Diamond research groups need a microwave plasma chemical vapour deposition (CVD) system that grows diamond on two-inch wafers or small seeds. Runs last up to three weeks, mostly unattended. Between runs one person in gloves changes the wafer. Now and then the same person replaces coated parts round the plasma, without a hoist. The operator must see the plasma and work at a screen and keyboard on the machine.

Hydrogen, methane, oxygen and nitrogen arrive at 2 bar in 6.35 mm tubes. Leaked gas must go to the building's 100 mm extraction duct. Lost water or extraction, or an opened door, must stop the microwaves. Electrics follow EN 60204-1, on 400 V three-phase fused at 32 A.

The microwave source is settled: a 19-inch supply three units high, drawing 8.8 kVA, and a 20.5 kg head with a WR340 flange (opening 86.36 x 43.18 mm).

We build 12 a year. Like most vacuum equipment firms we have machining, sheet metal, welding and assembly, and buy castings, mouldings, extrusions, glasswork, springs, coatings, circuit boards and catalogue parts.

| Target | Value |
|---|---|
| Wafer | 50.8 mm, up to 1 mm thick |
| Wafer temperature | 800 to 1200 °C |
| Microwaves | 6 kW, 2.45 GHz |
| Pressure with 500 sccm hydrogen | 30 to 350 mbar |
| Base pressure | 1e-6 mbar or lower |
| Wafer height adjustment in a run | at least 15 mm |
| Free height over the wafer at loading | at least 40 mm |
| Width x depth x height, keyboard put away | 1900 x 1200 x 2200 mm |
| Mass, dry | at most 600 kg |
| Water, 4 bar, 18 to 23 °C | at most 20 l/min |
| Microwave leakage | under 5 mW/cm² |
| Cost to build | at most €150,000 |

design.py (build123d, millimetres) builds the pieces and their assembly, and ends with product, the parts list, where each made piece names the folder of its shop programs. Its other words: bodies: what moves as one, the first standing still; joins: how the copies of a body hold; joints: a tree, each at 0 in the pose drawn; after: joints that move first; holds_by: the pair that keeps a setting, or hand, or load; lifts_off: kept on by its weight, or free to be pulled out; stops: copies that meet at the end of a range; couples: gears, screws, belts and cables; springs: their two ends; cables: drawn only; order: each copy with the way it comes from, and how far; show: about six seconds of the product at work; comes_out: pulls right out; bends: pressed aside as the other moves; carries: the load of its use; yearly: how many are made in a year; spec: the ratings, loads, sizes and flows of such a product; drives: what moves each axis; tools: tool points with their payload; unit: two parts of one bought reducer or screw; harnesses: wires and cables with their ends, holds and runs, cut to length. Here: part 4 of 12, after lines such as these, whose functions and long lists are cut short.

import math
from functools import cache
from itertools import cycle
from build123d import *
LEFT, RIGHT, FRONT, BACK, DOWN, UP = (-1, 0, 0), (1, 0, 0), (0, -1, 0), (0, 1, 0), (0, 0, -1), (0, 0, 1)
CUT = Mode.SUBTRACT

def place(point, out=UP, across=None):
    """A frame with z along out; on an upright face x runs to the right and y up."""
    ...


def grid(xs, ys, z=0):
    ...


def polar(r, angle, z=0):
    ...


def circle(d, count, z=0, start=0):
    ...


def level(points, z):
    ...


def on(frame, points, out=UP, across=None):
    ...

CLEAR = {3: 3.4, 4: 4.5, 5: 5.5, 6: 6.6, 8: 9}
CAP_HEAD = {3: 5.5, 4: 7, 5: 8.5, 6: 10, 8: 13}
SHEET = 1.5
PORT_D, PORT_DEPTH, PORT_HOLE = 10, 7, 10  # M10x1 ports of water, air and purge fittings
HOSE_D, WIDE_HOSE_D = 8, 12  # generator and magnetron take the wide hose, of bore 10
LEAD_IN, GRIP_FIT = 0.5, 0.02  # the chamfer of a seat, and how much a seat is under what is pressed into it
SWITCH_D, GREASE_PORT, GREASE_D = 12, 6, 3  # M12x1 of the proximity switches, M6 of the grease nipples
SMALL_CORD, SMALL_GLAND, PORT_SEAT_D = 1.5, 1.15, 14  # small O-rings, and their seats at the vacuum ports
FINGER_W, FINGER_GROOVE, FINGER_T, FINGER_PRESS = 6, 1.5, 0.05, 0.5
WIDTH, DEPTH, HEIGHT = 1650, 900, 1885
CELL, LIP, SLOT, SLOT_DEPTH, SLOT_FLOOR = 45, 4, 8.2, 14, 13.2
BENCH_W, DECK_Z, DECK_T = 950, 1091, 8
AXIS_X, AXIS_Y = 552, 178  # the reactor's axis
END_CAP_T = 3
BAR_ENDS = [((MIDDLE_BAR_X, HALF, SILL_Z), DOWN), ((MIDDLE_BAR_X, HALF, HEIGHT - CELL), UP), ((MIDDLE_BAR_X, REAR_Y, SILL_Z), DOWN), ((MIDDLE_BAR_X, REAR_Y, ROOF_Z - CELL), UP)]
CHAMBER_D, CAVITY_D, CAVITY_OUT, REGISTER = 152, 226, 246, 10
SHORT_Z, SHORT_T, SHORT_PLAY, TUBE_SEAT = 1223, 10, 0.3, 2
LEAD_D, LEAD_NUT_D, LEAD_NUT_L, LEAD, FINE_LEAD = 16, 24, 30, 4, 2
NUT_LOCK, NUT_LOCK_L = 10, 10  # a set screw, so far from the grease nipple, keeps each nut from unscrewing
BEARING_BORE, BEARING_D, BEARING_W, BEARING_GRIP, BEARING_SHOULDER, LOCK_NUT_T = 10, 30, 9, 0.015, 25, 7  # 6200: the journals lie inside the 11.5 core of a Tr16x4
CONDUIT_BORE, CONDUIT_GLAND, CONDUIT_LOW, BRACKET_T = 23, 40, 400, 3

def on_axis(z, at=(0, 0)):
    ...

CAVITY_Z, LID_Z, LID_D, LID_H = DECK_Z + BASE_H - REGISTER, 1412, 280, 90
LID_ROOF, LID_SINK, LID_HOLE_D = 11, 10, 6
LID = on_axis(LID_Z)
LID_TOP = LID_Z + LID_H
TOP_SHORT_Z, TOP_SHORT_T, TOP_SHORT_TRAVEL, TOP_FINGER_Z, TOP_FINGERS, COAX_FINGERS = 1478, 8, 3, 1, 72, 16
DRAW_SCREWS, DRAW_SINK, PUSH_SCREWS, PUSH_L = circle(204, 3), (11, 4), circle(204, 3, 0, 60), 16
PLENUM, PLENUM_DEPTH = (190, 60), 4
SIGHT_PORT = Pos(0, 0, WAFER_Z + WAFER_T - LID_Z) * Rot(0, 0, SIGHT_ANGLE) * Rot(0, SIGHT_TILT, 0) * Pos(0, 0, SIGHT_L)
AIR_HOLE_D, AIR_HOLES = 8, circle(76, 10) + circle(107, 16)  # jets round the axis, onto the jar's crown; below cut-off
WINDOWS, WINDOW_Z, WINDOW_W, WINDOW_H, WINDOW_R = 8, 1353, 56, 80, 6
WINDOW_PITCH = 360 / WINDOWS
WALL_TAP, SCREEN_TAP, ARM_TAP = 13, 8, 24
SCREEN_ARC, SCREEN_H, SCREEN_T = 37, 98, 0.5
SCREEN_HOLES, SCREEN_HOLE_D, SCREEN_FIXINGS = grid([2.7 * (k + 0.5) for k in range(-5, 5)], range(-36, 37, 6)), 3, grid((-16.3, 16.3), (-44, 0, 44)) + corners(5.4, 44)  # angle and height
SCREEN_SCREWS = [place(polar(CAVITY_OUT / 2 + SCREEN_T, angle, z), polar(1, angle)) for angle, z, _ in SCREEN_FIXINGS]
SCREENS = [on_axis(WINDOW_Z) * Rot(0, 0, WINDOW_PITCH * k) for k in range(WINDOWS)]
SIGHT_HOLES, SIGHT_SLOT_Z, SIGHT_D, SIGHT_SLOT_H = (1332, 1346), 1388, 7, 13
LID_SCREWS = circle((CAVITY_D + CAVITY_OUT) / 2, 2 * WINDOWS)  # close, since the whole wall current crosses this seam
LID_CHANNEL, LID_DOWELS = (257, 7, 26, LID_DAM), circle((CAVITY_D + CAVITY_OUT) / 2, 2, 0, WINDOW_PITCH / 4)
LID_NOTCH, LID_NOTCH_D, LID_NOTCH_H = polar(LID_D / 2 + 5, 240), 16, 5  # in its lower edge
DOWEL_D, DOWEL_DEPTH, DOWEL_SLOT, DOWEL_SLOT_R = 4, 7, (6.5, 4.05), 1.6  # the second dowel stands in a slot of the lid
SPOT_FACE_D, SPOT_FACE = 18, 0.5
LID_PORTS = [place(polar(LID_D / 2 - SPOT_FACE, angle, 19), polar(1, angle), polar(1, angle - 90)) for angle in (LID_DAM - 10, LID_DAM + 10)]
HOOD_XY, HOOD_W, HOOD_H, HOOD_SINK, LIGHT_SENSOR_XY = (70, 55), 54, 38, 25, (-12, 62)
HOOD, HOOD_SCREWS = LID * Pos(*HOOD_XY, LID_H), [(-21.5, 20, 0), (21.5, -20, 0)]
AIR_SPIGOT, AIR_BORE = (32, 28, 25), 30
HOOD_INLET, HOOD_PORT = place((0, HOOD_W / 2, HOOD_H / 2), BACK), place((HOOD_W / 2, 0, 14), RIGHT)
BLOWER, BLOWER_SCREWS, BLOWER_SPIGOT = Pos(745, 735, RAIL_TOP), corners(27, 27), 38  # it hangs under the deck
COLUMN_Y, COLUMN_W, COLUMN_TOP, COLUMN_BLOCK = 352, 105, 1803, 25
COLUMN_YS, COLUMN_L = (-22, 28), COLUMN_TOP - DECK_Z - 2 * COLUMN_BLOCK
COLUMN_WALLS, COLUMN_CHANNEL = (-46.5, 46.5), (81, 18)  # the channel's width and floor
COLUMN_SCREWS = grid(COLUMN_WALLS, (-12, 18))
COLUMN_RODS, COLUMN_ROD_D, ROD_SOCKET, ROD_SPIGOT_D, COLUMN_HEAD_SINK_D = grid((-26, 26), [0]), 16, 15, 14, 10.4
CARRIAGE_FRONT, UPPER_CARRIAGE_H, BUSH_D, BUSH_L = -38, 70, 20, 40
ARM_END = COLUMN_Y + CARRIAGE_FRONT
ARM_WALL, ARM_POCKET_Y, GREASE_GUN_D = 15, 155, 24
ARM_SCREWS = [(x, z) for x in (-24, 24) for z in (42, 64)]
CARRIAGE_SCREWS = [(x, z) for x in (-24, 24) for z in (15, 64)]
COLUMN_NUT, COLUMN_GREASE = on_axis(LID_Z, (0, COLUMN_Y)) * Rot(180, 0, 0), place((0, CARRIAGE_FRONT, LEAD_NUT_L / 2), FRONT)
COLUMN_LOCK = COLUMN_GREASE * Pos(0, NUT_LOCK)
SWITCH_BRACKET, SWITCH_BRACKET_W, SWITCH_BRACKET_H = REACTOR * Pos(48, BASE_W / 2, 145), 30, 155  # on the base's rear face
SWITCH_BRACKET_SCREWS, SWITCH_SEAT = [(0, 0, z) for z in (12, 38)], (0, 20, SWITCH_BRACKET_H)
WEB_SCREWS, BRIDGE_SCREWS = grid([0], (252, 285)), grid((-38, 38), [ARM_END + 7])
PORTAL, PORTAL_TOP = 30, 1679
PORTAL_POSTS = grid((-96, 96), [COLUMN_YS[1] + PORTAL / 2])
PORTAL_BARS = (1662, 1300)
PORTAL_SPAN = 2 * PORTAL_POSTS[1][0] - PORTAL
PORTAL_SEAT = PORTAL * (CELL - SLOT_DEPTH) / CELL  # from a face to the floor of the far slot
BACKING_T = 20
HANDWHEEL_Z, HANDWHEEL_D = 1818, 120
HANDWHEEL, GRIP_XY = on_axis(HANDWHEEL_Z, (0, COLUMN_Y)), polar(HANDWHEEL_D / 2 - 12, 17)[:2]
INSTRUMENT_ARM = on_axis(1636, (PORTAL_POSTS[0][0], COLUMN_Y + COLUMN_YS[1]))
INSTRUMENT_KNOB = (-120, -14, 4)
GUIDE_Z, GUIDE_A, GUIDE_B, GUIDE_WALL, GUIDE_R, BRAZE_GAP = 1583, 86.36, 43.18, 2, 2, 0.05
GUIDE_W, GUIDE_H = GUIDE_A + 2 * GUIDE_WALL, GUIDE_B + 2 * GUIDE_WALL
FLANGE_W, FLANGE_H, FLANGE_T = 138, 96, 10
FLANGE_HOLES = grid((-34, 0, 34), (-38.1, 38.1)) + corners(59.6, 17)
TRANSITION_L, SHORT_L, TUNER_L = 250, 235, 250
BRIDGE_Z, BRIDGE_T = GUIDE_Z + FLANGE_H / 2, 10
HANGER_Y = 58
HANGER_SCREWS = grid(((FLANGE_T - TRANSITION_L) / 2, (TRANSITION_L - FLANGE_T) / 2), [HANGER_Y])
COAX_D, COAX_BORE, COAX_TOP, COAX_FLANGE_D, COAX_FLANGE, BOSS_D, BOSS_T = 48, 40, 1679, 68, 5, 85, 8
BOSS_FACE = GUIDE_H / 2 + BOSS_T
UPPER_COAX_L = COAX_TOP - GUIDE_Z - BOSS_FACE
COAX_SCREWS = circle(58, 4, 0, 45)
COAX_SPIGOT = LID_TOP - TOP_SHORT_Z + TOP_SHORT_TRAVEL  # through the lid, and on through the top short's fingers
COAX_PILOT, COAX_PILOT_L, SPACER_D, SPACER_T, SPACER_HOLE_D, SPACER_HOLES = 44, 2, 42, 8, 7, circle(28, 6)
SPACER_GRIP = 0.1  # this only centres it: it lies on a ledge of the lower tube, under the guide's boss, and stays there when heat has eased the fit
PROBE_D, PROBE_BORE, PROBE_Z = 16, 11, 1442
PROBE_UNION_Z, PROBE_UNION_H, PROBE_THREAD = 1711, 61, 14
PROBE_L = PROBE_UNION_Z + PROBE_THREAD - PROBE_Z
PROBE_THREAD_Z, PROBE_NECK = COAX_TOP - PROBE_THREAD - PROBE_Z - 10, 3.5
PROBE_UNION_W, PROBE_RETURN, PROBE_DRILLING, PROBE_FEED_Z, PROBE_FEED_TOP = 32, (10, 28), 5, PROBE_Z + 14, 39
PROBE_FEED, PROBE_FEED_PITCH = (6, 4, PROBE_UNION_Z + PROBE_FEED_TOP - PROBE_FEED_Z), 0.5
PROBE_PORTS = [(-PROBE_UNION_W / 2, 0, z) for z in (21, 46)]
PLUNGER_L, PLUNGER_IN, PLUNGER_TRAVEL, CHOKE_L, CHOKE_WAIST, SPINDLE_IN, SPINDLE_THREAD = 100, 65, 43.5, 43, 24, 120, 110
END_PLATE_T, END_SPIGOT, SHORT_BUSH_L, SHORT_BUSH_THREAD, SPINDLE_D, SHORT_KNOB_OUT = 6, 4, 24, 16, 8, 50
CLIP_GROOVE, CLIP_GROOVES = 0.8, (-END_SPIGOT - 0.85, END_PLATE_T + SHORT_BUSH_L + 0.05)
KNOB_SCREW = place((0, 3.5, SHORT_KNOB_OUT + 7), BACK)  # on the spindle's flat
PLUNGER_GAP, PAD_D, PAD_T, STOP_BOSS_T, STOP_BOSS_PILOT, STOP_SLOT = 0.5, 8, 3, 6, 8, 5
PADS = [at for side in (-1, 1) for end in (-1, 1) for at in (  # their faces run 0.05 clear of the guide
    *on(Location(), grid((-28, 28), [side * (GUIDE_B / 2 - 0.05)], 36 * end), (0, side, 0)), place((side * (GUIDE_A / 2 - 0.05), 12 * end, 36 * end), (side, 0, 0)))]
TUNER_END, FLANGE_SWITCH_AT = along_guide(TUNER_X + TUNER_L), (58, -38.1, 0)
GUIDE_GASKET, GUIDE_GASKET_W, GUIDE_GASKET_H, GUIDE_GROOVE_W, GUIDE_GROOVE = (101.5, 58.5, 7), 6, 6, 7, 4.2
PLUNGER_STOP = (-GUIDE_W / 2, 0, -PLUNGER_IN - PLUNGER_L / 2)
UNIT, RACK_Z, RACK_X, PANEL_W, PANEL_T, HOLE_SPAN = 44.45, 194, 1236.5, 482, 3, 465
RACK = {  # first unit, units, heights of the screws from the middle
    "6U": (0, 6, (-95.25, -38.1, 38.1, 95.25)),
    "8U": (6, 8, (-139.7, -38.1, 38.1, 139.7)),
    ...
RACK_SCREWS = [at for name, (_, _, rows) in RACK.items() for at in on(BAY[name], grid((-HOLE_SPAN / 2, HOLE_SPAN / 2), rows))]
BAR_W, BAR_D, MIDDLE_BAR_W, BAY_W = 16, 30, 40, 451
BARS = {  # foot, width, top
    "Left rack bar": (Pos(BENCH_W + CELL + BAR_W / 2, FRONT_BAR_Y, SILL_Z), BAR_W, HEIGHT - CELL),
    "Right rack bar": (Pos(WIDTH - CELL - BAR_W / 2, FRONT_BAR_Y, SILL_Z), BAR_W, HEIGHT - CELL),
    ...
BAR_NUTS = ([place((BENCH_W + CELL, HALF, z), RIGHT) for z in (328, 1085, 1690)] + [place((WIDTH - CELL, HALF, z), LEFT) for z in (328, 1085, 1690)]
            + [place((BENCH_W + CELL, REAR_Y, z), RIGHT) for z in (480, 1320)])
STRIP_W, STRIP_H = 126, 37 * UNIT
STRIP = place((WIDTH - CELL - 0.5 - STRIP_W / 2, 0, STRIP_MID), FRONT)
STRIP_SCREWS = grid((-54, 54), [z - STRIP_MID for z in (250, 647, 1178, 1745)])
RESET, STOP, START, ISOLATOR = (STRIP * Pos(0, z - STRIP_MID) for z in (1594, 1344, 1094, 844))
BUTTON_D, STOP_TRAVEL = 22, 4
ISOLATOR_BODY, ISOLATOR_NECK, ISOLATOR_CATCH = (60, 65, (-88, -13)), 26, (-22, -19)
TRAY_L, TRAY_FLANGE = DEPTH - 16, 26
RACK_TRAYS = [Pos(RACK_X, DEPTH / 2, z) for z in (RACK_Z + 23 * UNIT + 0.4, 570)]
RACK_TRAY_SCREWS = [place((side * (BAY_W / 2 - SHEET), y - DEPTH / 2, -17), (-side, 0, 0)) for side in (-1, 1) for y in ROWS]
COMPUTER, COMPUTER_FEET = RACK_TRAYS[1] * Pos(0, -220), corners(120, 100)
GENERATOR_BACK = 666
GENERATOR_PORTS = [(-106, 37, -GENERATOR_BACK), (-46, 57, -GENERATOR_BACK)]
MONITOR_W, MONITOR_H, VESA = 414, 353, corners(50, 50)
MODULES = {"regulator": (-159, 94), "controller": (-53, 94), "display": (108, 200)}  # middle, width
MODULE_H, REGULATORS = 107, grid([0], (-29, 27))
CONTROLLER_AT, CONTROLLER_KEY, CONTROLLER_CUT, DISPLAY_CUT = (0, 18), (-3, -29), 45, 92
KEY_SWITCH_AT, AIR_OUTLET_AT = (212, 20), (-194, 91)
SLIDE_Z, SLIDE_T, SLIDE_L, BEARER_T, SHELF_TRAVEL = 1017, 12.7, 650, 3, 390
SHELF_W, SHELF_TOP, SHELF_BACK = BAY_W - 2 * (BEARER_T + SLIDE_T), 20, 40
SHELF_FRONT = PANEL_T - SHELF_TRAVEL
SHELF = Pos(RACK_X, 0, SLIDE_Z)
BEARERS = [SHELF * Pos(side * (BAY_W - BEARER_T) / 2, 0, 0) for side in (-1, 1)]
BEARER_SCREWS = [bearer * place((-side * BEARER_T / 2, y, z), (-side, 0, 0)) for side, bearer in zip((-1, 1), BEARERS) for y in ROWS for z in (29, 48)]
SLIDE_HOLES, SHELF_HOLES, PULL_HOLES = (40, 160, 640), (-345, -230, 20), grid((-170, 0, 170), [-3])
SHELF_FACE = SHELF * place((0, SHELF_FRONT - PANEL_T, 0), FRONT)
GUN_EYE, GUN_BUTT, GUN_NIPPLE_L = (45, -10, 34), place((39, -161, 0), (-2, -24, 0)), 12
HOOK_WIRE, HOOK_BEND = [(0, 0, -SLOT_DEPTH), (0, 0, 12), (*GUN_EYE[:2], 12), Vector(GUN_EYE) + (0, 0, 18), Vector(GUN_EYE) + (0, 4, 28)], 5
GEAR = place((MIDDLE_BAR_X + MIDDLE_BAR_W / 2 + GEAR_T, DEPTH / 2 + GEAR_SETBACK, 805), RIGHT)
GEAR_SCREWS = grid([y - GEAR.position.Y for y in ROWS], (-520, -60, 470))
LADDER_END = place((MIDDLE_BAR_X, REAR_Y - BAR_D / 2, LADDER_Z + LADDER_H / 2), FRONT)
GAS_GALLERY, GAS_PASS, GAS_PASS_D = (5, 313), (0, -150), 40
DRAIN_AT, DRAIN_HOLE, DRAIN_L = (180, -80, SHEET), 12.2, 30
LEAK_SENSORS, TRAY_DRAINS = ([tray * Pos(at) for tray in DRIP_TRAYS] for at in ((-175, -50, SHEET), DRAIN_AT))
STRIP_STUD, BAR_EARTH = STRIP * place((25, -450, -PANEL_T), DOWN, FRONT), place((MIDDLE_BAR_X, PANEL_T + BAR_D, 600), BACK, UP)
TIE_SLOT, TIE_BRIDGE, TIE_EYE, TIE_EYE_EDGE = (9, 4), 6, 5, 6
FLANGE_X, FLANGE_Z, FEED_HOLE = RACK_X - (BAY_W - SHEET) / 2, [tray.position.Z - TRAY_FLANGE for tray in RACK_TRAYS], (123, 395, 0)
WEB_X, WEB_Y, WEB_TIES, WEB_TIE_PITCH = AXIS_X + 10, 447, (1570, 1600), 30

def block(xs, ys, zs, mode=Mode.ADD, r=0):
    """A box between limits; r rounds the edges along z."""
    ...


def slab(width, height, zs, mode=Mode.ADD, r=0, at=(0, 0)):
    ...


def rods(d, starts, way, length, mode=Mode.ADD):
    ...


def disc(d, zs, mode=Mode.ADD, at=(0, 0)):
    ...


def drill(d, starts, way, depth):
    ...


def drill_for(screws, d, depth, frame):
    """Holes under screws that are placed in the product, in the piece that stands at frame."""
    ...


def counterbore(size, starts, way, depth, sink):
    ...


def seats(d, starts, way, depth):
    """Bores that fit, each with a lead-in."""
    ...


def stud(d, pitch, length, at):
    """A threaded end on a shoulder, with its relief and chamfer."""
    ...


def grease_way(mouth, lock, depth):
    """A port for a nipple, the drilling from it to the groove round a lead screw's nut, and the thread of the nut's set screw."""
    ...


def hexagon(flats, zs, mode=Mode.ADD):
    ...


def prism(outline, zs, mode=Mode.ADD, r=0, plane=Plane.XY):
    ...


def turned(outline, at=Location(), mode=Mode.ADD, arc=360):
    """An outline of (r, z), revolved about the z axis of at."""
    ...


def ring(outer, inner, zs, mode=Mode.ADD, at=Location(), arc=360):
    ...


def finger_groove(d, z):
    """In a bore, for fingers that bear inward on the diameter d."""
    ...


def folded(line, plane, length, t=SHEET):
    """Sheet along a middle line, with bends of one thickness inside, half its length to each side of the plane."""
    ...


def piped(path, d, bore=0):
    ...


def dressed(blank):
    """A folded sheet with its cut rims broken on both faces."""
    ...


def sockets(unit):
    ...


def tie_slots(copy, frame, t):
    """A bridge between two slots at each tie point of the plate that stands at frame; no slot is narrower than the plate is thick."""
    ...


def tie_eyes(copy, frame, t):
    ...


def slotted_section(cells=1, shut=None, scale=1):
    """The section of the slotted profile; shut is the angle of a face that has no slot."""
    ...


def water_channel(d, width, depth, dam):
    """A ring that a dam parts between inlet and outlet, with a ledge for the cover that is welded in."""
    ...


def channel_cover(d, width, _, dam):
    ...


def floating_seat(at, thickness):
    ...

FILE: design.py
# ======== Cavity and lid
def make_cavity_wall():
    high = LID_Z - CAVITY_Z
    windows, pillars = ([Plane(place(polar(CAVITY_OUT / 2, WINDOW_PITCH * (k + half), -CAVITY_Z), polar(1, WINDOW_PITCH * (k + half)))) for k in range(WINDOWS)] for half in (0, 0.5))
    with BuildPart() as piece:
        ring(CAVITY_OUT, CAVITY_D, (0, high))
        chamfer(piece.edges().filter_by(GeomType.CIRCLE).group_by(Axis.Z)[0], LEAD_IN)
        with BuildSketch(*windows), Locations((0, WINDOW_Z)):
            RectangleRounded(WINDOW_W, WINDOW_H, WINDOW_R)
        extrude(amount=CAVITY_D - CAVITY_OUT, mode=CUT)
        with BuildSketch(*pillars):
            with Locations(*grid([0], SIGHT_HOLES)):
                Circle(SIGHT_D / 2)
            with Locations((0, SIGHT_SLOT_Z)):
                SlotOverall(SIGHT_SLOT_H, SIGHT_D, rotation=90)
        extrude(amount=CAVITY_D - CAVITY_OUT, mode=CUT)
        drill(5, level(LID_SCREWS, high), DOWN, WALL_TAP)
        drill(DOWEL_D - GRIP_FIT, level(LID_DOWELS, high), DOWN, DOWEL_DEPTH)
        drill_for([screen * at for screen in SCREENS for at in SCREEN_SCREWS], 3, SCREEN_TAP, on_axis(CAVITY_Z))
    return piece.part


@cache
def make_window_screen():
    with BuildPart() as piece:
        ring(CAVITY_OUT + 2 * SCREEN_T, CAVITY_OUT, (-SCREEN_H / 2, SCREEN_H / 2), at=Rot(0, 0, -SCREEN_ARC / 2), arc=SCREEN_ARC)
        holes = [place(polar(CAVITY_OUT / 2 + 1, angle, z), polar(1, angle)) for angle, z, _ in SCREEN_HOLES]
        drill_for(holes, SCREEN_HOLE_D, 2, Location())  # the fine perforation
        drill_for([at * Pos(0, 0, 1) for at in SCREEN_SCREWS], CLEAR[3], 3, Location())
    return piece.part


def make_cavity_lid():
    with BuildPart() as piece:
        disc(LID_D, (0, LID_H))
        chamfer(piece.edges().filter_by(GeomType.CIRCLE), 1)
        disc(CAVITY_D, (0, LID_H - LID_ROOF), CUT)
        seats(COAX_D, [(0, 0, LID_H)], DOWN, LID_H)
        drill(LID_NOTCH_D, [LID_NOTCH], UP, LID_NOTCH_H)
        water_channel(*LID_CHANNEL)
        disc(DOWEL_D + GRIP_FIT, (0, DOWEL_DEPTH + 1), CUT, LID_DOWELS[0])
        slab(*DOWEL_SLOT, (0, DOWEL_DEPTH + 1), CUT, DOWEL_SLOT_R, LID_DOWELS[1])
        drill_for([port * Pos(0, 0, 1) for port in LID_PORTS], SPOT_FACE_D, 1, Location())
        drill_for(LID_PORTS, PORT_D, PORT_HOLE, Location())
        drill(LID_HOLE_D, LID_SCREWS, UP, LID_H)
        drill(CAP_HEAD[5] + 1, level(LID_SCREWS, LID_H), DOWN, LID_SINK)
        drill(8, [(x, LID_D / 2, z) for x, z in ARM_SCREWS], FRONT, ARM_TAP)
        disc(AIR_BORE, (0, LID_H), CUT, HOOD_XY)
        drill_for(on(HOOD, HOOD_SCREWS), 4, LID_ROOF, LID)
        disc(PORT_D, (0, LID_H), CUT, LIGHT_SENSOR_XY)
        drill_for([SIGHT_PORT * Pos(0, 0, 6)], SPOT_FACE_D, 6, Location())
        drill_for([SIGHT_PORT], PORT_D, LID_ROOF + 2, Location())
        for d, depth in ((CLEAR[5], LID_ROOF), DRAW_SINK):
            drill(d, level(DRAW_SCREWS, LID_H), DOWN, depth)
        drill(6, level(PUSH_SCREWS, LID_H), DOWN, LID_ROOF)
    return piece.part


def make_lid_water_ring():
    return channel_cover(*LID_CHANNEL)


def make_top_short():
    """The cavity's roof, held between three draw screws and three push screws. The cooling air spreads over its back."""
    with BuildPart() as piece:
        ring(CAVITY_D - 2 * SHORT_PLAY, COAX_D + 2 * SHORT_PLAY, (0, TOP_SHORT_T))
        ring(CAVITY_D, CAVITY_D - 2 * FINGER_GROOVE, (TOP_FINGER_Z, TOP_FINGER_Z + FINGER_W), CUT)
        finger_groove(COAX_D, TOP_FINGER_Z)
        ring(*PLENUM, (TOP_SHORT_T - PLENUM_DEPTH, TOP_SHORT_T), CUT)
        drill(AIR_HOLE_D, AIR_HOLES, UP, TOP_SHORT_T)
        disc(AIR_HOLE_D, (0, TOP_SHORT_T), CUT, LIGHT_SENSOR_XY)
        drill(5, DRAW_SCREWS, UP, TOP_SHORT_T)
    return piece.part


def make_air_hood():
    with BuildPart() as piece:
        slab(HOOD_W, HOOD_W, (0, HOOD_H))
        rods(AIR_SPIGOT[0], [HOOD_INLET.position], BACK, AIR_SPIGOT[2])
        disc(AIR_BORE, (0, HOOD_H - 3), CUT)
        drill_for([HOOD_INLET * Pos(0, 0, AIR_SPIGOT[2])], AIR_SPIGOT[1], HOOD_W / 2 + AIR_SPIGOT[2], Location())
        drill_for([HOOD_PORT], PORT_D, HOOD_W / 2, Location())
        counterbore(4, level(HOOD_SCREWS, HOOD_H), DOWN, HOOD_H, HOOD_SINK)
    return piece.part


def make_air_switch():
    with BuildPart() as piece:
        disc(PORT_D, (-PORT_DEPTH, 0))
        hexagon(17, (0, 7))
        disc(18, (7, 20))
        disc(3, (-PORT_DEPTH, 3), CUT)
    return piece.part


def make_jar_blower():
    """z = 0 is the face of its outlet flange."""
    y, z = 52, -84
    with BuildPart() as piece:
        slab(70, 70, (-10, 0), r=6)
        slab(42, 42, (z, -10))
        rods(146, [(-22, y, z)], RIGHT, 44)
        rods(120, [(22, y, z)], RIGHT, 70)
        disc(AIR_SPIGOT[0], (0, BLOWER_SPIGOT))
        disc(AIR_SPIGOT[1], (z, BLOWER_SPIGOT), CUT)
        drill(136, [(-17, y, z)], RIGHT, 34)
        drill(9, [(-22, y + u, z + v) for u, v, _ in circle(24, 6) + circle(46, 12) + circle(68, 18)], RIGHT, 5)  # inlet guard
        drill(6, BLOWER_SCREWS, DOWN, 10)
        sockets("Jar blower")
    return piece.part


def make_light_sensor():
    with BuildPart() as piece:
        turned([(0, -PORT_DEPTH), (5, -PORT_DEPTH), (5, 0), (12.5, 0), (12.5, 33), (10.5, 35), (0, 35)])
    return piece.part


def make_lid_arm():
    with BuildPart() as piece:
        block((-COLUMN_W / 2, COLUMN_W / 2), (120, ARM_END), (0, LID_H))
        disc(LID_D, (0, LID_H), CUT)
        block((-44, 44), (ARM_POCKET_Y, ARM_END - ARM_WALL), (0, LID_H - ARM_WALL), CUT, r=12)
        drill(GREASE_GUN_D, [(0, ARM_END, COLUMN_GREASE.position.Z + NUT_LOCK / 2)], FRONT, ARM_WALL)
        drill(CLEAR[8], [(x, ARM_POCKET_Y, z) for x, z in ARM_SCREWS], FRONT, 25)
        drill(CLEAR[8], [(x, ARM_END, z) for x, z in CARRIAGE_SCREWS], FRONT, ARM_WALL)
        drill(CLEAR[8], WEB_SCREWS, UP, LID_H)
    return piece.part


def make_switch_bracket():
    """It carries the head switch."""
    top = SWITCH_BRACKET_H - BRACKET_T / 2
    with BuildPart() as piece:
        folded([(BRACKET_T / 2, 0), (BRACKET_T / 2, top), (SWITCH_SEAT[1] + 14, top)], Plane.YZ, SWITCH_BRACKET_W, BRACKET_T)
        drill(CLEAR[6], SWITCH_BRACKET_SCREWS, BACK, BRACKET_T)
        drill(SWITCH_D + 0.3, [SWITCH_SEAT], DOWN, BRACKET_T)
    return piece.part


def make_head_web():
    high = BRIDGE_Z - LID_TOP
    with BuildPart() as piece:
        block((-10, 10), (238, ARM_END), (0, high))
        drill(8, WEB_SCREWS, UP, 20)
        drill(6, level(WEB_SCREWS, high), DOWN, 16)
        drill(TIE_EYE, [(10, WEB_Y - AXIS_Y, WEB_TIES[0] + WEB_TIE_PITCH * (k - 0.5) - LID_TOP) for k in range(3)], LEFT, 20)
    return piece.part


def make_head_bridge():
    side = [(TRANSITION_L / 2 + 3, 48), (TRANSITION_L / 2 + 3, 72), (COLUMN_W / 2, ARM_END - 4), (COLUMN_W / 2, ARM_END + 14)]
    with BuildPart() as piece:
        prism(side + [(-x, y) for x, y in reversed(side)], (0, BRIDGE_T), r=7)
        counterbore(6, level(WEB_SCREWS + BRIDGE_SCREWS, BRIDGE_T), DOWN, BRIDGE_T, 6)
        counterbore(5, level(HANGER_SCREWS, BRIDGE_T), DOWN, BRIDGE_T, 5)
    return piece.part


# ======== Column
def make_column():
    with BuildPart() as piece:
        block((-COLUMN_W / 2, COLUMN_W / 2), COLUMN_YS, (0, COLUMN_L), r=2)
        block((-COLUMN_CHANNEL[0] / 2, COLUMN_CHANNEL[0] / 2), (COLUMN_YS[0], COLUMN_CHANNEL[1]), (0, COLUMN_L), CUT)
        drill(6, COLUMN_SCREWS, UP, 16)
        drill(6, level(COLUMN_SCREWS, COLUMN_L), DOWN, 16)
        drill(6, [(x, COLUMN_YS[1], z - DECK_Z - COLUMN_BLOCK) for x in COLUMN_WALLS for z in PORTAL_BARS], FRONT, 14)
    return piece.part


def column_block():
    block((-COLUMN_W / 2, COLUMN_W / 2), COLUMN_YS, (0, COLUMN_BLOCK), r=2)
    drill(CLEAR[6], COLUMN_SCREWS, UP, COLUMN_BLOCK)


def make_column_foot():
    with BuildPart() as piece:
        column_block()
        disc(BEARING_SHOULDER, (0, COLUMN_BLOCK), CUT)
        seats(BEARING_D - BEARING_GRIP, [(0, 0, COLUMN_BLOCK)], DOWN, BEARING_W)
        seats(ROD_SPIGOT_D, level(COLUMN_RODS, COLUMN_BLOCK), DOWN, ROD_SOCKET)
    return piece.part


def make_column_head():
    with BuildPart() as piece:
        column_block()
        floating_seat((0, 0), COLUMN_BLOCK)
        seats(COLUMN_ROD_D, COLUMN_RODS, UP, ROD_SOCKET + 0.2)
        drill(COLUMN_HEAD_SINK_D, level(COLUMN_SCREWS, COLUMN_BLOCK), DOWN, 7)
    return piece.part


def make_column_backing_plate():
    with BuildPart() as piece:
        block((-105, 105), (-50, 80), (-BACKING_T, 0), r=4)
        drill(CLEAR[6], COLUMN_SCREWS + PORTAL_POSTS, DOWN, BACKING_T)
    return piece.part


@cache
def make_column_rod():
    """Its spigot is pressed into the foot; its top stands free in the head."""
    spigot, r, length = (ROD_SPIGOT_D + GRIP_FIT) / 2, COLUMN_ROD_D / 2, COLUMN_L + 2 * ROD_SOCKET
    with BuildPart() as piece:
        turned([(0, 1), (spigot - LEAD_IN, 1), (spigot, 2), (spigot, ROD_SOCKET), (r, ROD_SOCKET), (r, length - 1), (r - 1, length), (0, length)])
    return piece.part


def carriage(high, mouth, way):
    """The bushes are pressed in from the face at mouth."""
    block((-COLUMN_W / 2, COLUMN_W / 2), (CARRIAGE_FRONT, COLUMN_YS[0] - 2), (0, high))
    block((-39.5, 39.5), (COLUMN_YS[0] - 2, 17), (0, high))
    disc(LEAD_D + 2, (0, high), CUT)
    seats(BUSH_D, level(COLUMN_RODS, mouth), way, high)


def make_lower_carriage():
    with BuildPart() as piece:
        carriage(LID_H, 0, UP)
        disc(LEAD_NUT_D, (0, LEAD_NUT_L + 5), CUT)
        grease_way(COLUMN_GREASE, COLUMN_LOCK, 28)
        drill(8, [(x, CARRIAGE_FRONT, z) for x, z in CARRIAGE_SCREWS], BACK, 20)
    return piece.part


def make_upper_carriage():
    with BuildPart() as piece:
        carriage(UPPER_CARRIAGE_H, UPPER_CARRIAGE_H, DOWN)
        drill(6, [(x, y - COLUMN_Y, UPPER_CARRIAGE_H) for x, y, _ in BRIDGE_SCREWS], DOWN, 16)
    return piece.part


def make_handwheel():
    r = HANDWHEEL_D / 2
    with BuildPart() as piece:
        turned([(BEARING_BORE / 2, 0), (15, 0), (18, 12), (r - 10, 34), (r - 12, 42), (16, 24), (0, 24), (0, 20), (BEARING_BORE / 2, 20)])
        with Locations((0, 0, 42)):
            Torus(r - 12, 12)
        drill(5, [(0, 0, 7)], BACK, 20)
        disc(14, (48, 56), at=GRIP_XY)
        turned([(0, 0), (7, 0), (9.5, 4), (8.5, 42), (6, 48), (0, 48)], Pos(*GRIP_XY, 56))
    return piece.part

@cache
def make_portal_post():
    with BuildPart() as piece:
        extrude(slotted_section(scale=PORTAL / CELL), PORTAL_TOP - DECK_Z)
        disc(6, (0, 22), CUT)
        for side, way in ((-1, RIGHT), (1, LEFT)):
            counterbore(6, [(side * PORTAL / 2, 0, z - DECK_Z) for z in PORTAL_BARS], way, PORTAL, PORTAL - PORTAL_SEAT)
        counterbore(4, [(0, PORTAL / 2, INSTRUMENT_ARM.position.Z - DECK_Z)], FRONT, PORTAL, PORTAL - PORTAL_SEAT)
    return piece.part


@cache
def make_portal_bar():
    with BuildPart() as piece:
        extrude(slotted_section(scale=PORTAL / CELL), PORTAL_SPAN / 2, both=True)
        disc(6, (-PORTAL_SPAN / 2, 18 - PORTAL_SPAN / 2), CUT)
        disc(6, (PORTAL_SPAN / 2 - 18, PORTAL_SPAN / 2), CUT)
        counterbore(6, [(PORTAL / 2, 0, z) for z in COLUMN_WALLS], LEFT, PORTAL, PORTAL - PORTAL_SEAT)
    return piece.part


@cache
def make_portal_cap():
    with BuildPart() as piece:
        slab(PORTAL, PORTAL, (0, END_CAP_T), r=2)
        disc(5.04, (-8, 0))
    return piece.part


def make_instrument_arm():
    with BuildPart() as piece:
        block((-130, 15), (-28, 0), (-4, 4), r=2)
        drill(4, [(0, 0, 0)], FRONT, 12)
        drill(6, [INSTRUMENT_KNOB], DOWN, 8)
    return piece.part


# ======== Transition, probe and sliding short
@cache
def guide_flange(hole):
    """A WR340 flange with ten M6 holes; its face lies at z = 0."""
    with BuildPart() as piece:
        slab(FLANGE_W, FLANGE_H, (-FLANGE_T, 0), r=6)
        slab(GUIDE_W + 2 * BRAZE_GAP, GUIDE_H + 2 * BRAZE_GAP, (-FLANGE_T, 0), CUT, r=GUIDE_R + BRAZE_GAP)
        drill(hole, FLANGE_HOLES, DOWN, FLANGE_T)
        drill(5, grid((-HANGER_Y, HANGER_Y), [FLANGE_H / 2], -FLANGE_T / 2), FRONT, 14)
    return piece.part


def make_plain_guide_flange():
    return guide_flange(CLEAR[6])


def make_tapped_guide_flange():
    return guide_flange(6)


def gasket_band(width, high, mode=Mode.ADD):
    """Round the guide's window, from the floor of the groove."""
    across, up, r = GUIDE_GASKET
    with BuildSketch(Plane.XY.offset(-GUIDE_GROOVE)) as band:
        RectangleRounded(across + width, up + width, r + width / 2)
        RectangleRounded(across - width, up - width, r - width / 2, mode=CUT)
    extrude(band.sketch, high, mode=mode)


def make_switch_flange():
    with BuildPart() as piece:
        add(make_plain_guide_flange())
        drill(SWITCH_D, [FLANGE_SWITCH_AT], DOWN, FLANGE_T)
        gasket_band(GUIDE_GROOVE_W, GUIDE_GROOVE, CUT)
    return piece.part


def make_guide_gasket():
    with BuildPart() as piece:
        gasket_band(GUIDE_GASKET_W, GUIDE_GASKET_H)
    return piece.part


def guide_tube(zs):
    slab(GUIDE_W, GUIDE_H, zs, r=GUIDE_R)
    slab(GUIDE_A, GUIDE_B, zs, CUT)


def make_transition_guide():
    with BuildPart() as piece:
        guide_tube((-TRANSITION_L / 2, TRANSITION_L / 2))
        drill(COAX_PILOT, [(0, GUIDE_H / 2, 0)], FRONT, GUIDE_H)
    return piece.part


@cache
def make_coax_boss():
    with BuildPart() as piece:
        ring(BOSS_D, COAX_BORE, (-BOSS_T, 0))
        ring(COAX_PILOT - 2 * BRAZE_GAP, COAX_BORE, (-BOSS_T - GUIDE_WALL, -BOSS_T))
        seats(COAX_PILOT, [(0, 0, 0)], DOWN, COAX_PILOT_L + 0.5)
        drill(4, COAX_SCREWS, DOWN, BOSS_T)
    return piece.part


def coax_tube(length):
    disc(COAX_FLANGE_D, (0, COAX_FLANGE))
    disc(COAX_D, (0, length))
    disc(COAX_PILOT - 0.08, (-COAX_PILOT_L, 0))
    drill(CLEAR[4], COAX_SCREWS, UP, COAX_FLANGE)


def make_lower_coax():
    length, spigot = GUIDE_Z - BOSS_FACE - LID_TOP + COAX_SPIGOT, COAX_D / 2 - 0.05
    with BuildPart() as piece:
        coax_tube(length)
        turned([(COAX_D / 2, length), (spigot - LEAD_IN, length), (spigot, length - LEAD_IN), (spigot, length - COAX_SPIGOT - 1), (COAX_D / 2, length - COAX_SPIGOT - 2)], mode=CUT)
        disc(COAX_BORE, (-COAX_PILOT_L, length), CUT)
        disc(SPACER_D, (-COAX_PILOT_L, SPACER_T - COAX_PILOT_L), CUT)
    return piece.part


def make_upper_coax():
    with BuildPart() as piece:
        coax_tube(UPPER_COAX_L)
        disc(COAX_BORE, (-COAX_PILOT_L, UPPER_COAX_L - PROBE_THREAD), CUT)
        disc(PROBE_D, (0, UPPER_COAX_L), CUT)
    return piece.part


def make_probe():
    with BuildPart() as piece:
        disc(PROBE_D, (0, PROBE_L))
        fillet(piece.edges().sort_by(Axis.Z)[0], 7)
        turned([(7.4, PROBE_L), (7.4, PROBE_L - PROBE_NECK), (PROBE_D / 2, PROBE_L - PROBE_NECK - 0.6), (PROBE_D / 2, PROBE_L)], mode=CUT)
        disc(PROBE_BORE, (8, PROBE_L), CUT)
    return piece.part


def make_probe_spacer():
    r, bore = (SPACER_D + SPACER_GRIP) / 2, (PROBE_D + 0.1) / 2
    with BuildPart() as piece:
        turned([(bore, 0), (r, 0), (r, SPACER_T - 2 * LEAD_IN), (r - LEAD_IN, SPACER_T), (bore, SPACER_T)])
        drill(SPACER_HOLE_D, SPACER_HOLES, UP, SPACER_T)
    return piece.part


def make_probe_union():
    """Water enters at the upper port, falls in the feed tube and returns round it; the top port bleeds it."""
    with BuildPart() as piece:
        slab(PROBE_UNION_W, PROBE_UNION_W, (0, PROBE_UNION_H), r=2)
        disc(PROBE_D, (0, PROBE_THREAD), CUT)
        disc(PROBE_BORE + 2 * SMALL_CORD, (0, PROBE_THREAD + SMALL_GLAND), CUT)
        disc(PROBE_RETURN[0], (0, PROBE_RETURN[1]), CUT)
        disc(PROBE_FEED[0], (0, PROBE_FEED_TOP + 2), CUT)
        disc(PROBE_DRILLING, (0, PROBE_UNION_H), CUT)
        disc(PORT_D, (PROBE_UNION_H - PORT_HOLE, PROBE_UNION_H), CUT)
        drill(PROBE_DRILLING, PROBE_PORTS, RIGHT, PROBE_UNION_W / 2)
        drill(PORT_D, PROBE_PORTS, RIGHT, PORT_HOLE)
    return piece.part


def make_short_guide():
    with BuildPart() as piece:
        guide_tube((-SHORT_L, 0))
        drill(STOP_BOSS_PILOT, [PLUNGER_STOP], RIGHT, GUIDE_WALL)
    return piece.part


def make_stop_boss():
    with BuildPart() as piece:
        ring(14, 4, (0, STOP_BOSS_T))
        ring(STOP_BOSS_PILOT - 2 * BRAZE_GAP, 4, (-GUIDE_WALL, 0))
    return piece.part


def make_short_end_plate():
    with BuildPart() as piece:
        slab(GUIDE_W, GUIDE_H, (0, END_PLATE_T), r=GUIDE_R)
        slab(GUIDE_A - 2 * BRAZE_GAP, GUIDE_B - 2 * BRAZE_GAP, (-END_SPIGOT, 0), r=GUIDE_R)
        disc(SHORT_BUSH_THREAD, (-END_SPIGOT, END_PLATE_T), CUT)
    return piece.part


def make_short_bush():
    with BuildPart() as piece:
        turned([(0, 0), (10, 0), (10, 3), (7, 3), (7, SHORT_BUSH_L - 6), (13, SHORT_BUSH_L - 6), (13, SHORT_BUSH_L), (0, SHORT_BUSH_L)])
        stud(SHORT_BUSH_THREAD, 1, END_PLATE_T + END_SPIGOT, place((0, 0, 0), DOWN))
        disc(SPINDLE_D, (-END_PLATE_T - END_SPIGOT, SHORT_BUSH_L), CUT)
    return piece.part


def make_short_spindle():
    """A clip at each end of the bush takes the thrust."""
    journal, start, end = 3.975, SPINDLE_THREAD - SPINDLE_IN, SHORT_KNOB_OUT + 18
    with BuildPart() as piece:
        turned([(0, -SPINDLE_IN), (3.1, -SPINDLE_IN), (4, 0.9 - SPINDLE_IN), (4, start), (journal, start), (journal, end - 0.5), (journal - 0.5, end), (1.44, end), (0, end - 2.5)])
        for z in CLIP_GROOVES:
            ring(SPINDLE_D, 6, (z, z + CLIP_GROOVE), CUT)
        with Locations(KNOB_SCREW):
            Box(8, 8, 1, align=(Align.CENTER, Align.CENTER, Align.MIN), mode=CUT)
    return piece.part


@cache
def make_e_clip():
    with BuildPart() as piece:
        ring(12, 6, (0, 0.7))
        block((0, 7), (-2.63, 2.63), (0, 0.7), CUT)
    return piece.part


def make_short_knob():
    with BuildPart() as piece:
        disc(50, (14, 34))
        fillet(piece.edges().filter_by(GeomType.CIRCLE), 5)
        disc(19, (0, 14))
        disc(SPINDLE_D, (0, 18), CUT)
        drill(4, [(0, 0, KNOB_SCREW.position.Z - SHORT_KNOB_OUT)], BACK, 10)
    return piece.part


def make_short_plunger():
    with BuildPart() as piece:
        slab(GUIDE_A - 2 * PLUNGER_GAP, GUIDE_B - 2 * PLUNGER_GAP, (-PLUNGER_L / 2, PLUNGER_L / 2))
        for side in (-1, 1):  # quarter-wave chokes
            block((-GUIDE_A / 2, GUIDE_A / 2), (side * CHOKE_WAIST / 2, side * GUIDE_B / 2), (-CHOKE_L / 2, CHOKE_L / 2), CUT)
        with BuildSketch(Plane.YZ.offset(-GUIDE_A / 2)):  # for the stop screw
            SlotOverall(2 * PLUNGER_TRAVEL + 4, STOP_SLOT, rotation=90)
        extrude(amount=STOP_SLOT, mode=CUT)
        drill_for(PADS, PAD_D, PAD_T, Location())
        disc(SPINDLE_D, (-PLUNGER_L / 2, PLUNGER_L / 2), CUT)
        disc(CLEAR[SPINDLE_D], (-PLUNGER_L / 2, PLUNGER_L / 2 - 20), CUT)
    return piece.part


@cache
def make_plunger_pad():
    with BuildPart() as piece:
        disc(PAD_D + 0.1, (-PAD_T, 0))
        chamfer(piece.edges().sort_by(Axis.Z)[0], 0.4)
    return piece.part


# ======== Rack
def rack_bar(name):
    foot, width, top = BARS[name]
    side_screws = [tray * at for tray in RACK_TRAYS for at in RACK_TRAY_SCREWS] + BEARER_SCREWS + on(GEAR, GEAR_SCREWS)

    def near(screws):
        return [at for at in screws if abs(at.position.X - foot.position.X) < width / 2 + 4 and abs(at.position.Y - foot.position.Y) < BAR_D]

    with BuildPart() as piece:
        slab(width, BAR_D, (0, top - foot.position.Z))
        heads = [at * Pos(0, 0, BAR_W) for at in BAR_NUTS]
        for screws, d, depth in (([*RACK_SCREWS, *on(STRIP, STRIP_SCREWS), LADDER_END, BAR_EARTH], 6, 15), (side_screws, 5, 13), (heads, CLEAR[6], BAR_W), (heads, 11, 7), ([place(*end) for end in BAR_ENDS], 8, 25)):
            if near(screws):
                drill_for(near(screws), d, depth, foot)
    return piece.part


def make_left_rack_bar():
    return rack_bar("Left rack bar")


def make_right_rack_bar():
    return rack_bar("Right rack bar")


def make_rear_left_rack_bar():
    return rack_bar("Rear left rack bar")


def make_middle_rack_bar():
    return rack_bar("Middle rack bar")


def make_rear_middle_rack_bar():
    return rack_bar("Rear middle rack bar")


def rack_panel(name):
    _, units, rows = RACK[name]
    slab(PANEL_W, units * UNIT - 0.8, (-PANEL_T, 0), r=1.5)
    drill(7, grid((-HOLE_SPAN / 2, HOLE_SPAN / 2), rows), DOWN, PANEL_T)


def make_bottom_rack_panel():
    with BuildPart() as piece:
        rack_panel("6U")
        disc(PORT_D, (-PANEL_T, 0), CUT, AIR_OUTLET_AT)
    return piece.part


def make_computer_panel():
    with BuildPart() as piece:
        rack_panel("8U")
        disc(12.2, (-PANEL_T, 0), CUT, KEY_SWITCH_AT)
    return piece.part


def make_lower_blank_panel():
    with BuildPart() as piece:
        rack_panel("4U")
    return piece.part


def make_upper_blank_panel():
    with BuildPart() as piece:
        rack_panel("3U")
    return piece.part


def make_monitor_panel():
    with BuildPart() as piece:
        rack_panel("monitor")
        drill(CLEAR[4], VESA, DOWN, PANEL_T)  # VESA 100
        slab(90, 36, (-PANEL_T, 0), CUT, 10, (0, -130))
    return piece.part


def module_openings(name, x, zs, barbs=0):
    if name == "regulator":
        drill(12.2, [(x, y, zs[0]) for _, y, _ in REGULATORS], UP, zs[1] - zs[0])
    elif name == "controller":
        slab(CONTROLLER_CUT + barbs, CONTROLLER_CUT, zs, CUT, at=(x, CONTROLLER_AT[1]))
        disc(12.2, zs, CUT, (x + CONTROLLER_KEY[0], CONTROLLER_KEY[1]))
    else:
        slab(DISPLAY_CUT + barbs, DISPLAY_CUT, zs, CUT, at=(x, 0))


def make_instrument_panel():
    with BuildPart() as piece:
        rack_panel("instruments")
        for name, (middle, _) in MODULES.items():
            module_openings(name, middle, (-PANEL_T, 0))
    return piece.part


def module_plate(name):
    with BuildPart() as piece:
        slab(MODULES[name][1], MODULE_H, (-SHEET, 0), r=3)
        module_openings(name, 0, (-SHEET, 0), barbs=1.4)
    return piece.part


def make_regulator_plate():
    return module_plate("regulator")


def make_controller_plate():
    return module_plate("controller")


def make_display_plate():
    return module_plate("display")


def make_switch_strip():
    with BuildPart() as piece:
        slab(STRIP_W, STRIP_H, (-PANEL_T, 0), r=1.5)
        drill(7, STRIP_SCREWS, DOWN, PANEL_T)
        drill_for([RESET, STOP, START, ISOLATOR], BUTTON_D + 0.3, PANEL_T, STRIP)
    return piece.part


@cache
def make_rack_tray():
    x, z = (BAY_W - SHEET) / 2, -SHEET / 2
    with BuildPart() as piece:
        folded([(-x, -TRAY_FLANGE), (-x, z), (x, z), (x, -TRAY_FLANGE)], Plane.XZ, TRAY_L)
        drill_for(RACK_TRAY_SCREWS, CLEAR[5], SHEET, Location())
        drill_for(on(COMPUTER, COMPUTER_FEET), CLEAR[4], SHEET, RACK_TRAYS[1])
        drill_for(TRAY_DRAINS[1:], DRAIN_HOLE, 2 * SHEET, RACK_TRAYS[0])
        drill(GAS_PASS_D, [FEED_HOLE], DOWN, SHEET)
        tie_slots("Rack tray-2", RACK_TRAYS[1], SHEET)
        tie_eyes("Rack tray-1", RACK_TRAYS[0], SHEET)
    return piece.part


def make_computer():
    with BuildPart() as piece:
        slab(300, 250, (0, 90), r=4)
        drill(4, COMPUTER_FEET, UP, 8)
        sockets("Computer")
    return piece.part


def make_generator():
    with BuildPart() as piece:
        rack_panel("generator")
        slab(440, 3 * UNIT - 0.8, (-GENERATOR_BACK, -PANEL_T))
        slab(220, 119, (0, 2), r=3, at=(7, 0))
        drill(PORT_D, GENERATOR_PORTS, UP, PORT_HOLE)
        for x in (-207, 207):
            prism([(-44, 0), (-44, 35), (44, 35), (44, 0), (37, 0), (37, 28), (-37, 28), (-37, 0)], (x - 4, x + 4), plane=Plane.YZ)
        disc(14, (0, 4), at=(93, 34))
        sockets("Generator")
    return piece.part


def make_generator_display():
    with BuildPart() as piece:
        slab(152, 85, (2, 3), r=1, at=(-12, 3))
    return piece.part


def make_generator_knob():
    with BuildPart() as piece:
        disc(31, (0, 14))
        chamfer(piece.edges().sort_by(Axis.Z)[-1], 1.5)
    return piece.part


def make_monitor():
    with BuildPart() as piece:
        slab(MONITOR_W, MONITOR_H, (0, 20), r=4)
        slab(376, 301, (17, 20), CUT, at=(0, 3))
        drill(4, VESA, UP, 10)
        sockets("Monitor")
    return piece.part


@cache
def push_button(d, cap, high, wall=PANEL_T):
    with BuildPart() as piece:
        turned([(0, -38), (d / 2 - 1, -38), (d / 2 - 1, -wall - 10), (d / 2, -wall - 10), (d / 2, 0), (cap / 2, 0), (cap / 2 - 1, 0.7 * high), (cap / 2 - 4, 0.7 * high), (cap / 2 - 5, high), (0, high)])
    return piece.part


def make_key_switch():
    with BuildPart() as piece:
        add(push_button(12, 18, 5))
        prism([(-4, 4), (-4, 10), (-11, 14), (-11, 28), (11, 28), (11, 14), (4, 10), (4, 4)], (-1, 1), plane=Plane.YZ)
        drill(5, [(-1, 0, 23)], RIGHT, 2)
    return piece.part


def make_stop_button_base():
    with BuildPart() as piece:
        turned([(0, -45), (10, -45), (10, -13), (BUTTON_D / 2, -13), (BUTTON_D / 2, 0), (45, 0), (45, 1.5), (31, 1.5), (29, 8), (8.05, 8), (8.05, -8), (0, -8)])
    return piece.part


def make_stop_button():
    with BuildPart() as piece:
        turned([(0, STOP_TRAVEL - 8), (8, STOP_TRAVEL - 8), (8, 13), (14, 13), (15, 22), (20, 27), (20, 33), (14, 36), (0, 37)])
    return piece.part


def make_isolator_base():
    with BuildPart() as piece:
        slab(66, 66, (0, 9), r=4)
        disc(BUTTON_D, (-13, 0))
        disc(20, (-ISOLATOR_NECK, -13))
        ring(20, 18.8, ISOLATOR_CATCH, CUT)
        disc(8.1, (-20, 9), CUT)
    return piece.part


def make_isolator_body():
    """The four poles snap onto the drive's neck from behind."""
    width, height, zs = ISOLATOR_BODY
    with BuildPart() as piece:
        slab(width, height, zs, r=4)
        disc(20.2, (-ISOLATOR_NECK, zs[1]), CUT)
        ring(20.2, 19, ISOLATOR_CATCH)
        for side in (-1, 1):
            drill(7, grid((-21, -7, 7, 21), [side * height / 2], -60), (0, -side, 0), 10)
    return piece.part


def make_isolator_knob():
    with BuildPart() as piece:
        turned([(0, -20), (4, -20), (4, 9), (27, 9), (25, 18), (0, 18)])
        slab(13, 56, (17, 36), r=4)
    return piece.part


def panel_meter(cut, bezel, depth):
    """A DIN panel instrument whose barbs catch behind the panel."""
    behind = -SHEET - PANEL_T - 0.2
    slab(bezel, bezel, (0, 8), r=2)
    slab(cut - 0.2, cut - 0.2, (-depth, 0))
    prism([(-cut / 2 - 0.6, behind), (cut / 2 + 0.6, behind), (cut / 2 - 1, behind - 10), (1 - cut / 2, behind - 10)], (-6, 6), plane=Plane.XZ)


def make_temperature_controller():
    with BuildPart() as piece:
        panel_meter(CONTROLLER_CUT, 48, 90)
        slab(38, 24, (7.5, 8), CUT, at=(0, 7))
        drill(6, grid((-15, -5, 5, 15), [-15], 8), DOWN, 0.5)
    return piece.part


def make_pyrometer_display():
    with BuildPart() as piece:
        panel_meter(DISPLAY_CUT, 96, 110)
        slab(66, 24, (7, 8), CUT, at=(0, 22))
        with Locations(*grid((-26, 0, 26), (-33, -21), 8)):
            Box(15, 8, 2)
        sockets("Pyrometer display")
    return piece.part


def make_display_window():
    with BuildPart() as piece:
        slab(66, 24, (7, 8), at=(0, 22))
    return piece.part


# ======== Keyboard shelf
def slide_bearer(side):
    with BuildPart() as piece:
        block((-BEARER_T / 2, BEARER_T / 2), (6, DEPTH - 8), (-20, 58))
        with Locations(*on(Location(), grid([side * BEARER_T / 2], SLIDE_HOLES), (side, 0, 0))):
            CounterSinkHole(CLEAR[4] / 2, 4.48, counter_sink_angle=90)
        drill_for(BEARER_SCREWS[:4], CLEAR[5], BEARER_T, BEARERS[0])
    return piece.part


def make_left_slide_bearer():
    return slide_bearer(-1)


def make_right_slide_bearer():
    return slide_bearer(1)


@cache
def make_outer_slide():
    with BuildPart() as piece:
        block((0, 11), (5, 5 + SLIDE_L), (-18, 18))
        block((3.5, 11), (5, 5 + SLIDE_L), (-16.45, 16.45), CUT)
        block((0, 3.5), (205, 215 + SHELF_TRAVEL), (-3.1, 3.1), CUT)
        drill(4, grid([0], SLIDE_HOLES), RIGHT, 3.5)
    return piece.part


@cache
def make_inner_slide():
    with BuildPart() as piece:
        block((3.55, 11.5), (-210, 260), (-16.4, 16.4))
        for ys in ((-195, -150), (-125, -95), (-75, -30)):
            block((3.55, 5.7), ys, (-5, 5), CUT)
        block((5.7, SLIDE_T), (SHELF_FRONT, SHELF_BACK), (-10, 10))
        block((1, 3.55), (205, 215), (-3, 3))
        drill(4, grid([SLIDE_T], SHELF_HOLES), LEFT, 10)
    return piece.part


def folded_shelf():
    x, z, start = (SHELF_W - SHEET) / 2, SHELF_TOP - SHEET / 2, SHELF_FRONT + 3 * SHEET
    with BuildPart() as piece:
        folded([(-x, -17), (-x, z), (x, z), (x, -17)], Plane.XZ.offset(-(start + SHELF_BACK) / 2), SHELF_BACK - start)
        folded([(SHELF_FRONT + SHEET / 2, -17), (SHELF_FRONT + SHEET / 2, z), (start + 10, z)], Plane.YZ, SHELF_W - 6 * SHEET)
        drill(CLEAR[4], grid([-SHELF_W / 2], SHELF_HOLES), RIGHT, SHELF_W)
        drill_for(on(SHELF_FACE, PULL_HOLES), CLEAR[4], 6, SHELF)
        tie_slots("Keyboard shelf-1", SHELF, SHEET)
    return piece.part


def make_keyboard_shelf():
    return dressed(folded_shelf())


def make_shelf_front():
    with BuildPart() as piece:
        slab(PANEL_W, UNIT - 1.8, (-PANEL_T, 0), r=1.5)
        drill(CLEAR[4], PULL_HOLES, DOWN, PANEL_T)
    return piece.part


def make_shelf_pull():
    with BuildPart() as piece:
        prism([(-8, 0), (5, 0), (5, 16), (-12, 16), (-12, 13), (1, 13), (1, 7), (-8, 7)], (-218, 218), r=0.8, plane=Plane.YZ)
        drill(4, PULL_HOLES, UP, 7)
    return piece.part


def make_keyboard():
    slope = Pos(0, 0, 11) * Rot(2.5, 0, 0)
    keys = [(18.5 * column - 194, 19 * row - 58, 2) for row in range(6) for column in range(22) if column not in (14, 18) and not (row == 0 and 3 < column < 10)]
    with BuildPart() as piece:
        slab(416, 160, (0, 18), r=6)
        with Locations(slope * Pos(0, 0, 10)):
            Box(430, 180, 20, mode=CUT)
        with Locations(*on(slope, keys)):
            Box(15, 15, 6)
        with Locations(slope * Pos(-73.75, -58, 2)):
            Box(107.5, 15, 6)
    return piece.part


def make_mouse():
    with BuildPart() as piece:
        for z, across, along, y in ((0, 29, 54, 0), (12, 32, 57, 0), (26, 26, 44, -4), (35, 11, 18, -10)):
            with BuildSketch(Plane.XY.offset(z)), Locations((0, y)):
                Ellipse(across, along)
        loft()
    return piece.part


# ======== Blow gun
def make_gun_hook():
    with BuildPart() as piece:
        with BuildLine() as path:
            FilletPolyline(*HOOK_WIRE, radius=HOOK_BEND)
        piped(path.wire(), 3)
    return piece.part


def make_blow_gun():
    """The origin is the middle of the hook's wire in the gun's eye."""
    with BuildPart() as piece:
        prism([(8, 4), (26, 11.5), (83, -58), (76, -75), (60, -74), (51, -162), (27, -160), (29, -62), (12, -32)], (-11, 11), r=5)
        fillet(piece.edges().filter_by(Axis.Z, reverse=True), 4)
        prism([(22, 0), (46, -25), (65, -56), (41, -29)], (8, 11), CUT)  # the flute along its head
        prism([(16, -36), (26, -44), (-3, -116), (-12, -114), (3, -72)], (-6, 6), r=2)
        disc(22, (-4, 4), at=(0, -4.5))
        disc(12, (-12, 12), CUT, (0, -4.5))
        add(GUN_BUTT * gun_nipple())
    return piece.part


def gun_nipple():
    with BuildPart() as piece:
        hexagon(17, (-1, 5))
        hexagon(13, (5, GUN_NIPPLE_L))
        disc(HOSE_D, (0, GUN_NIPPLE_L), CUT)
    return piece.part


def make_gun_nozzle():
    with BuildPart() as piece:
        with BuildLine() as path:
            FilletPolyline((20, 9, 0), (2.5, 51, 0), (-30, 77, 0), radius=30)
        piped(path.wire(), 6, 4)
    return piece.part
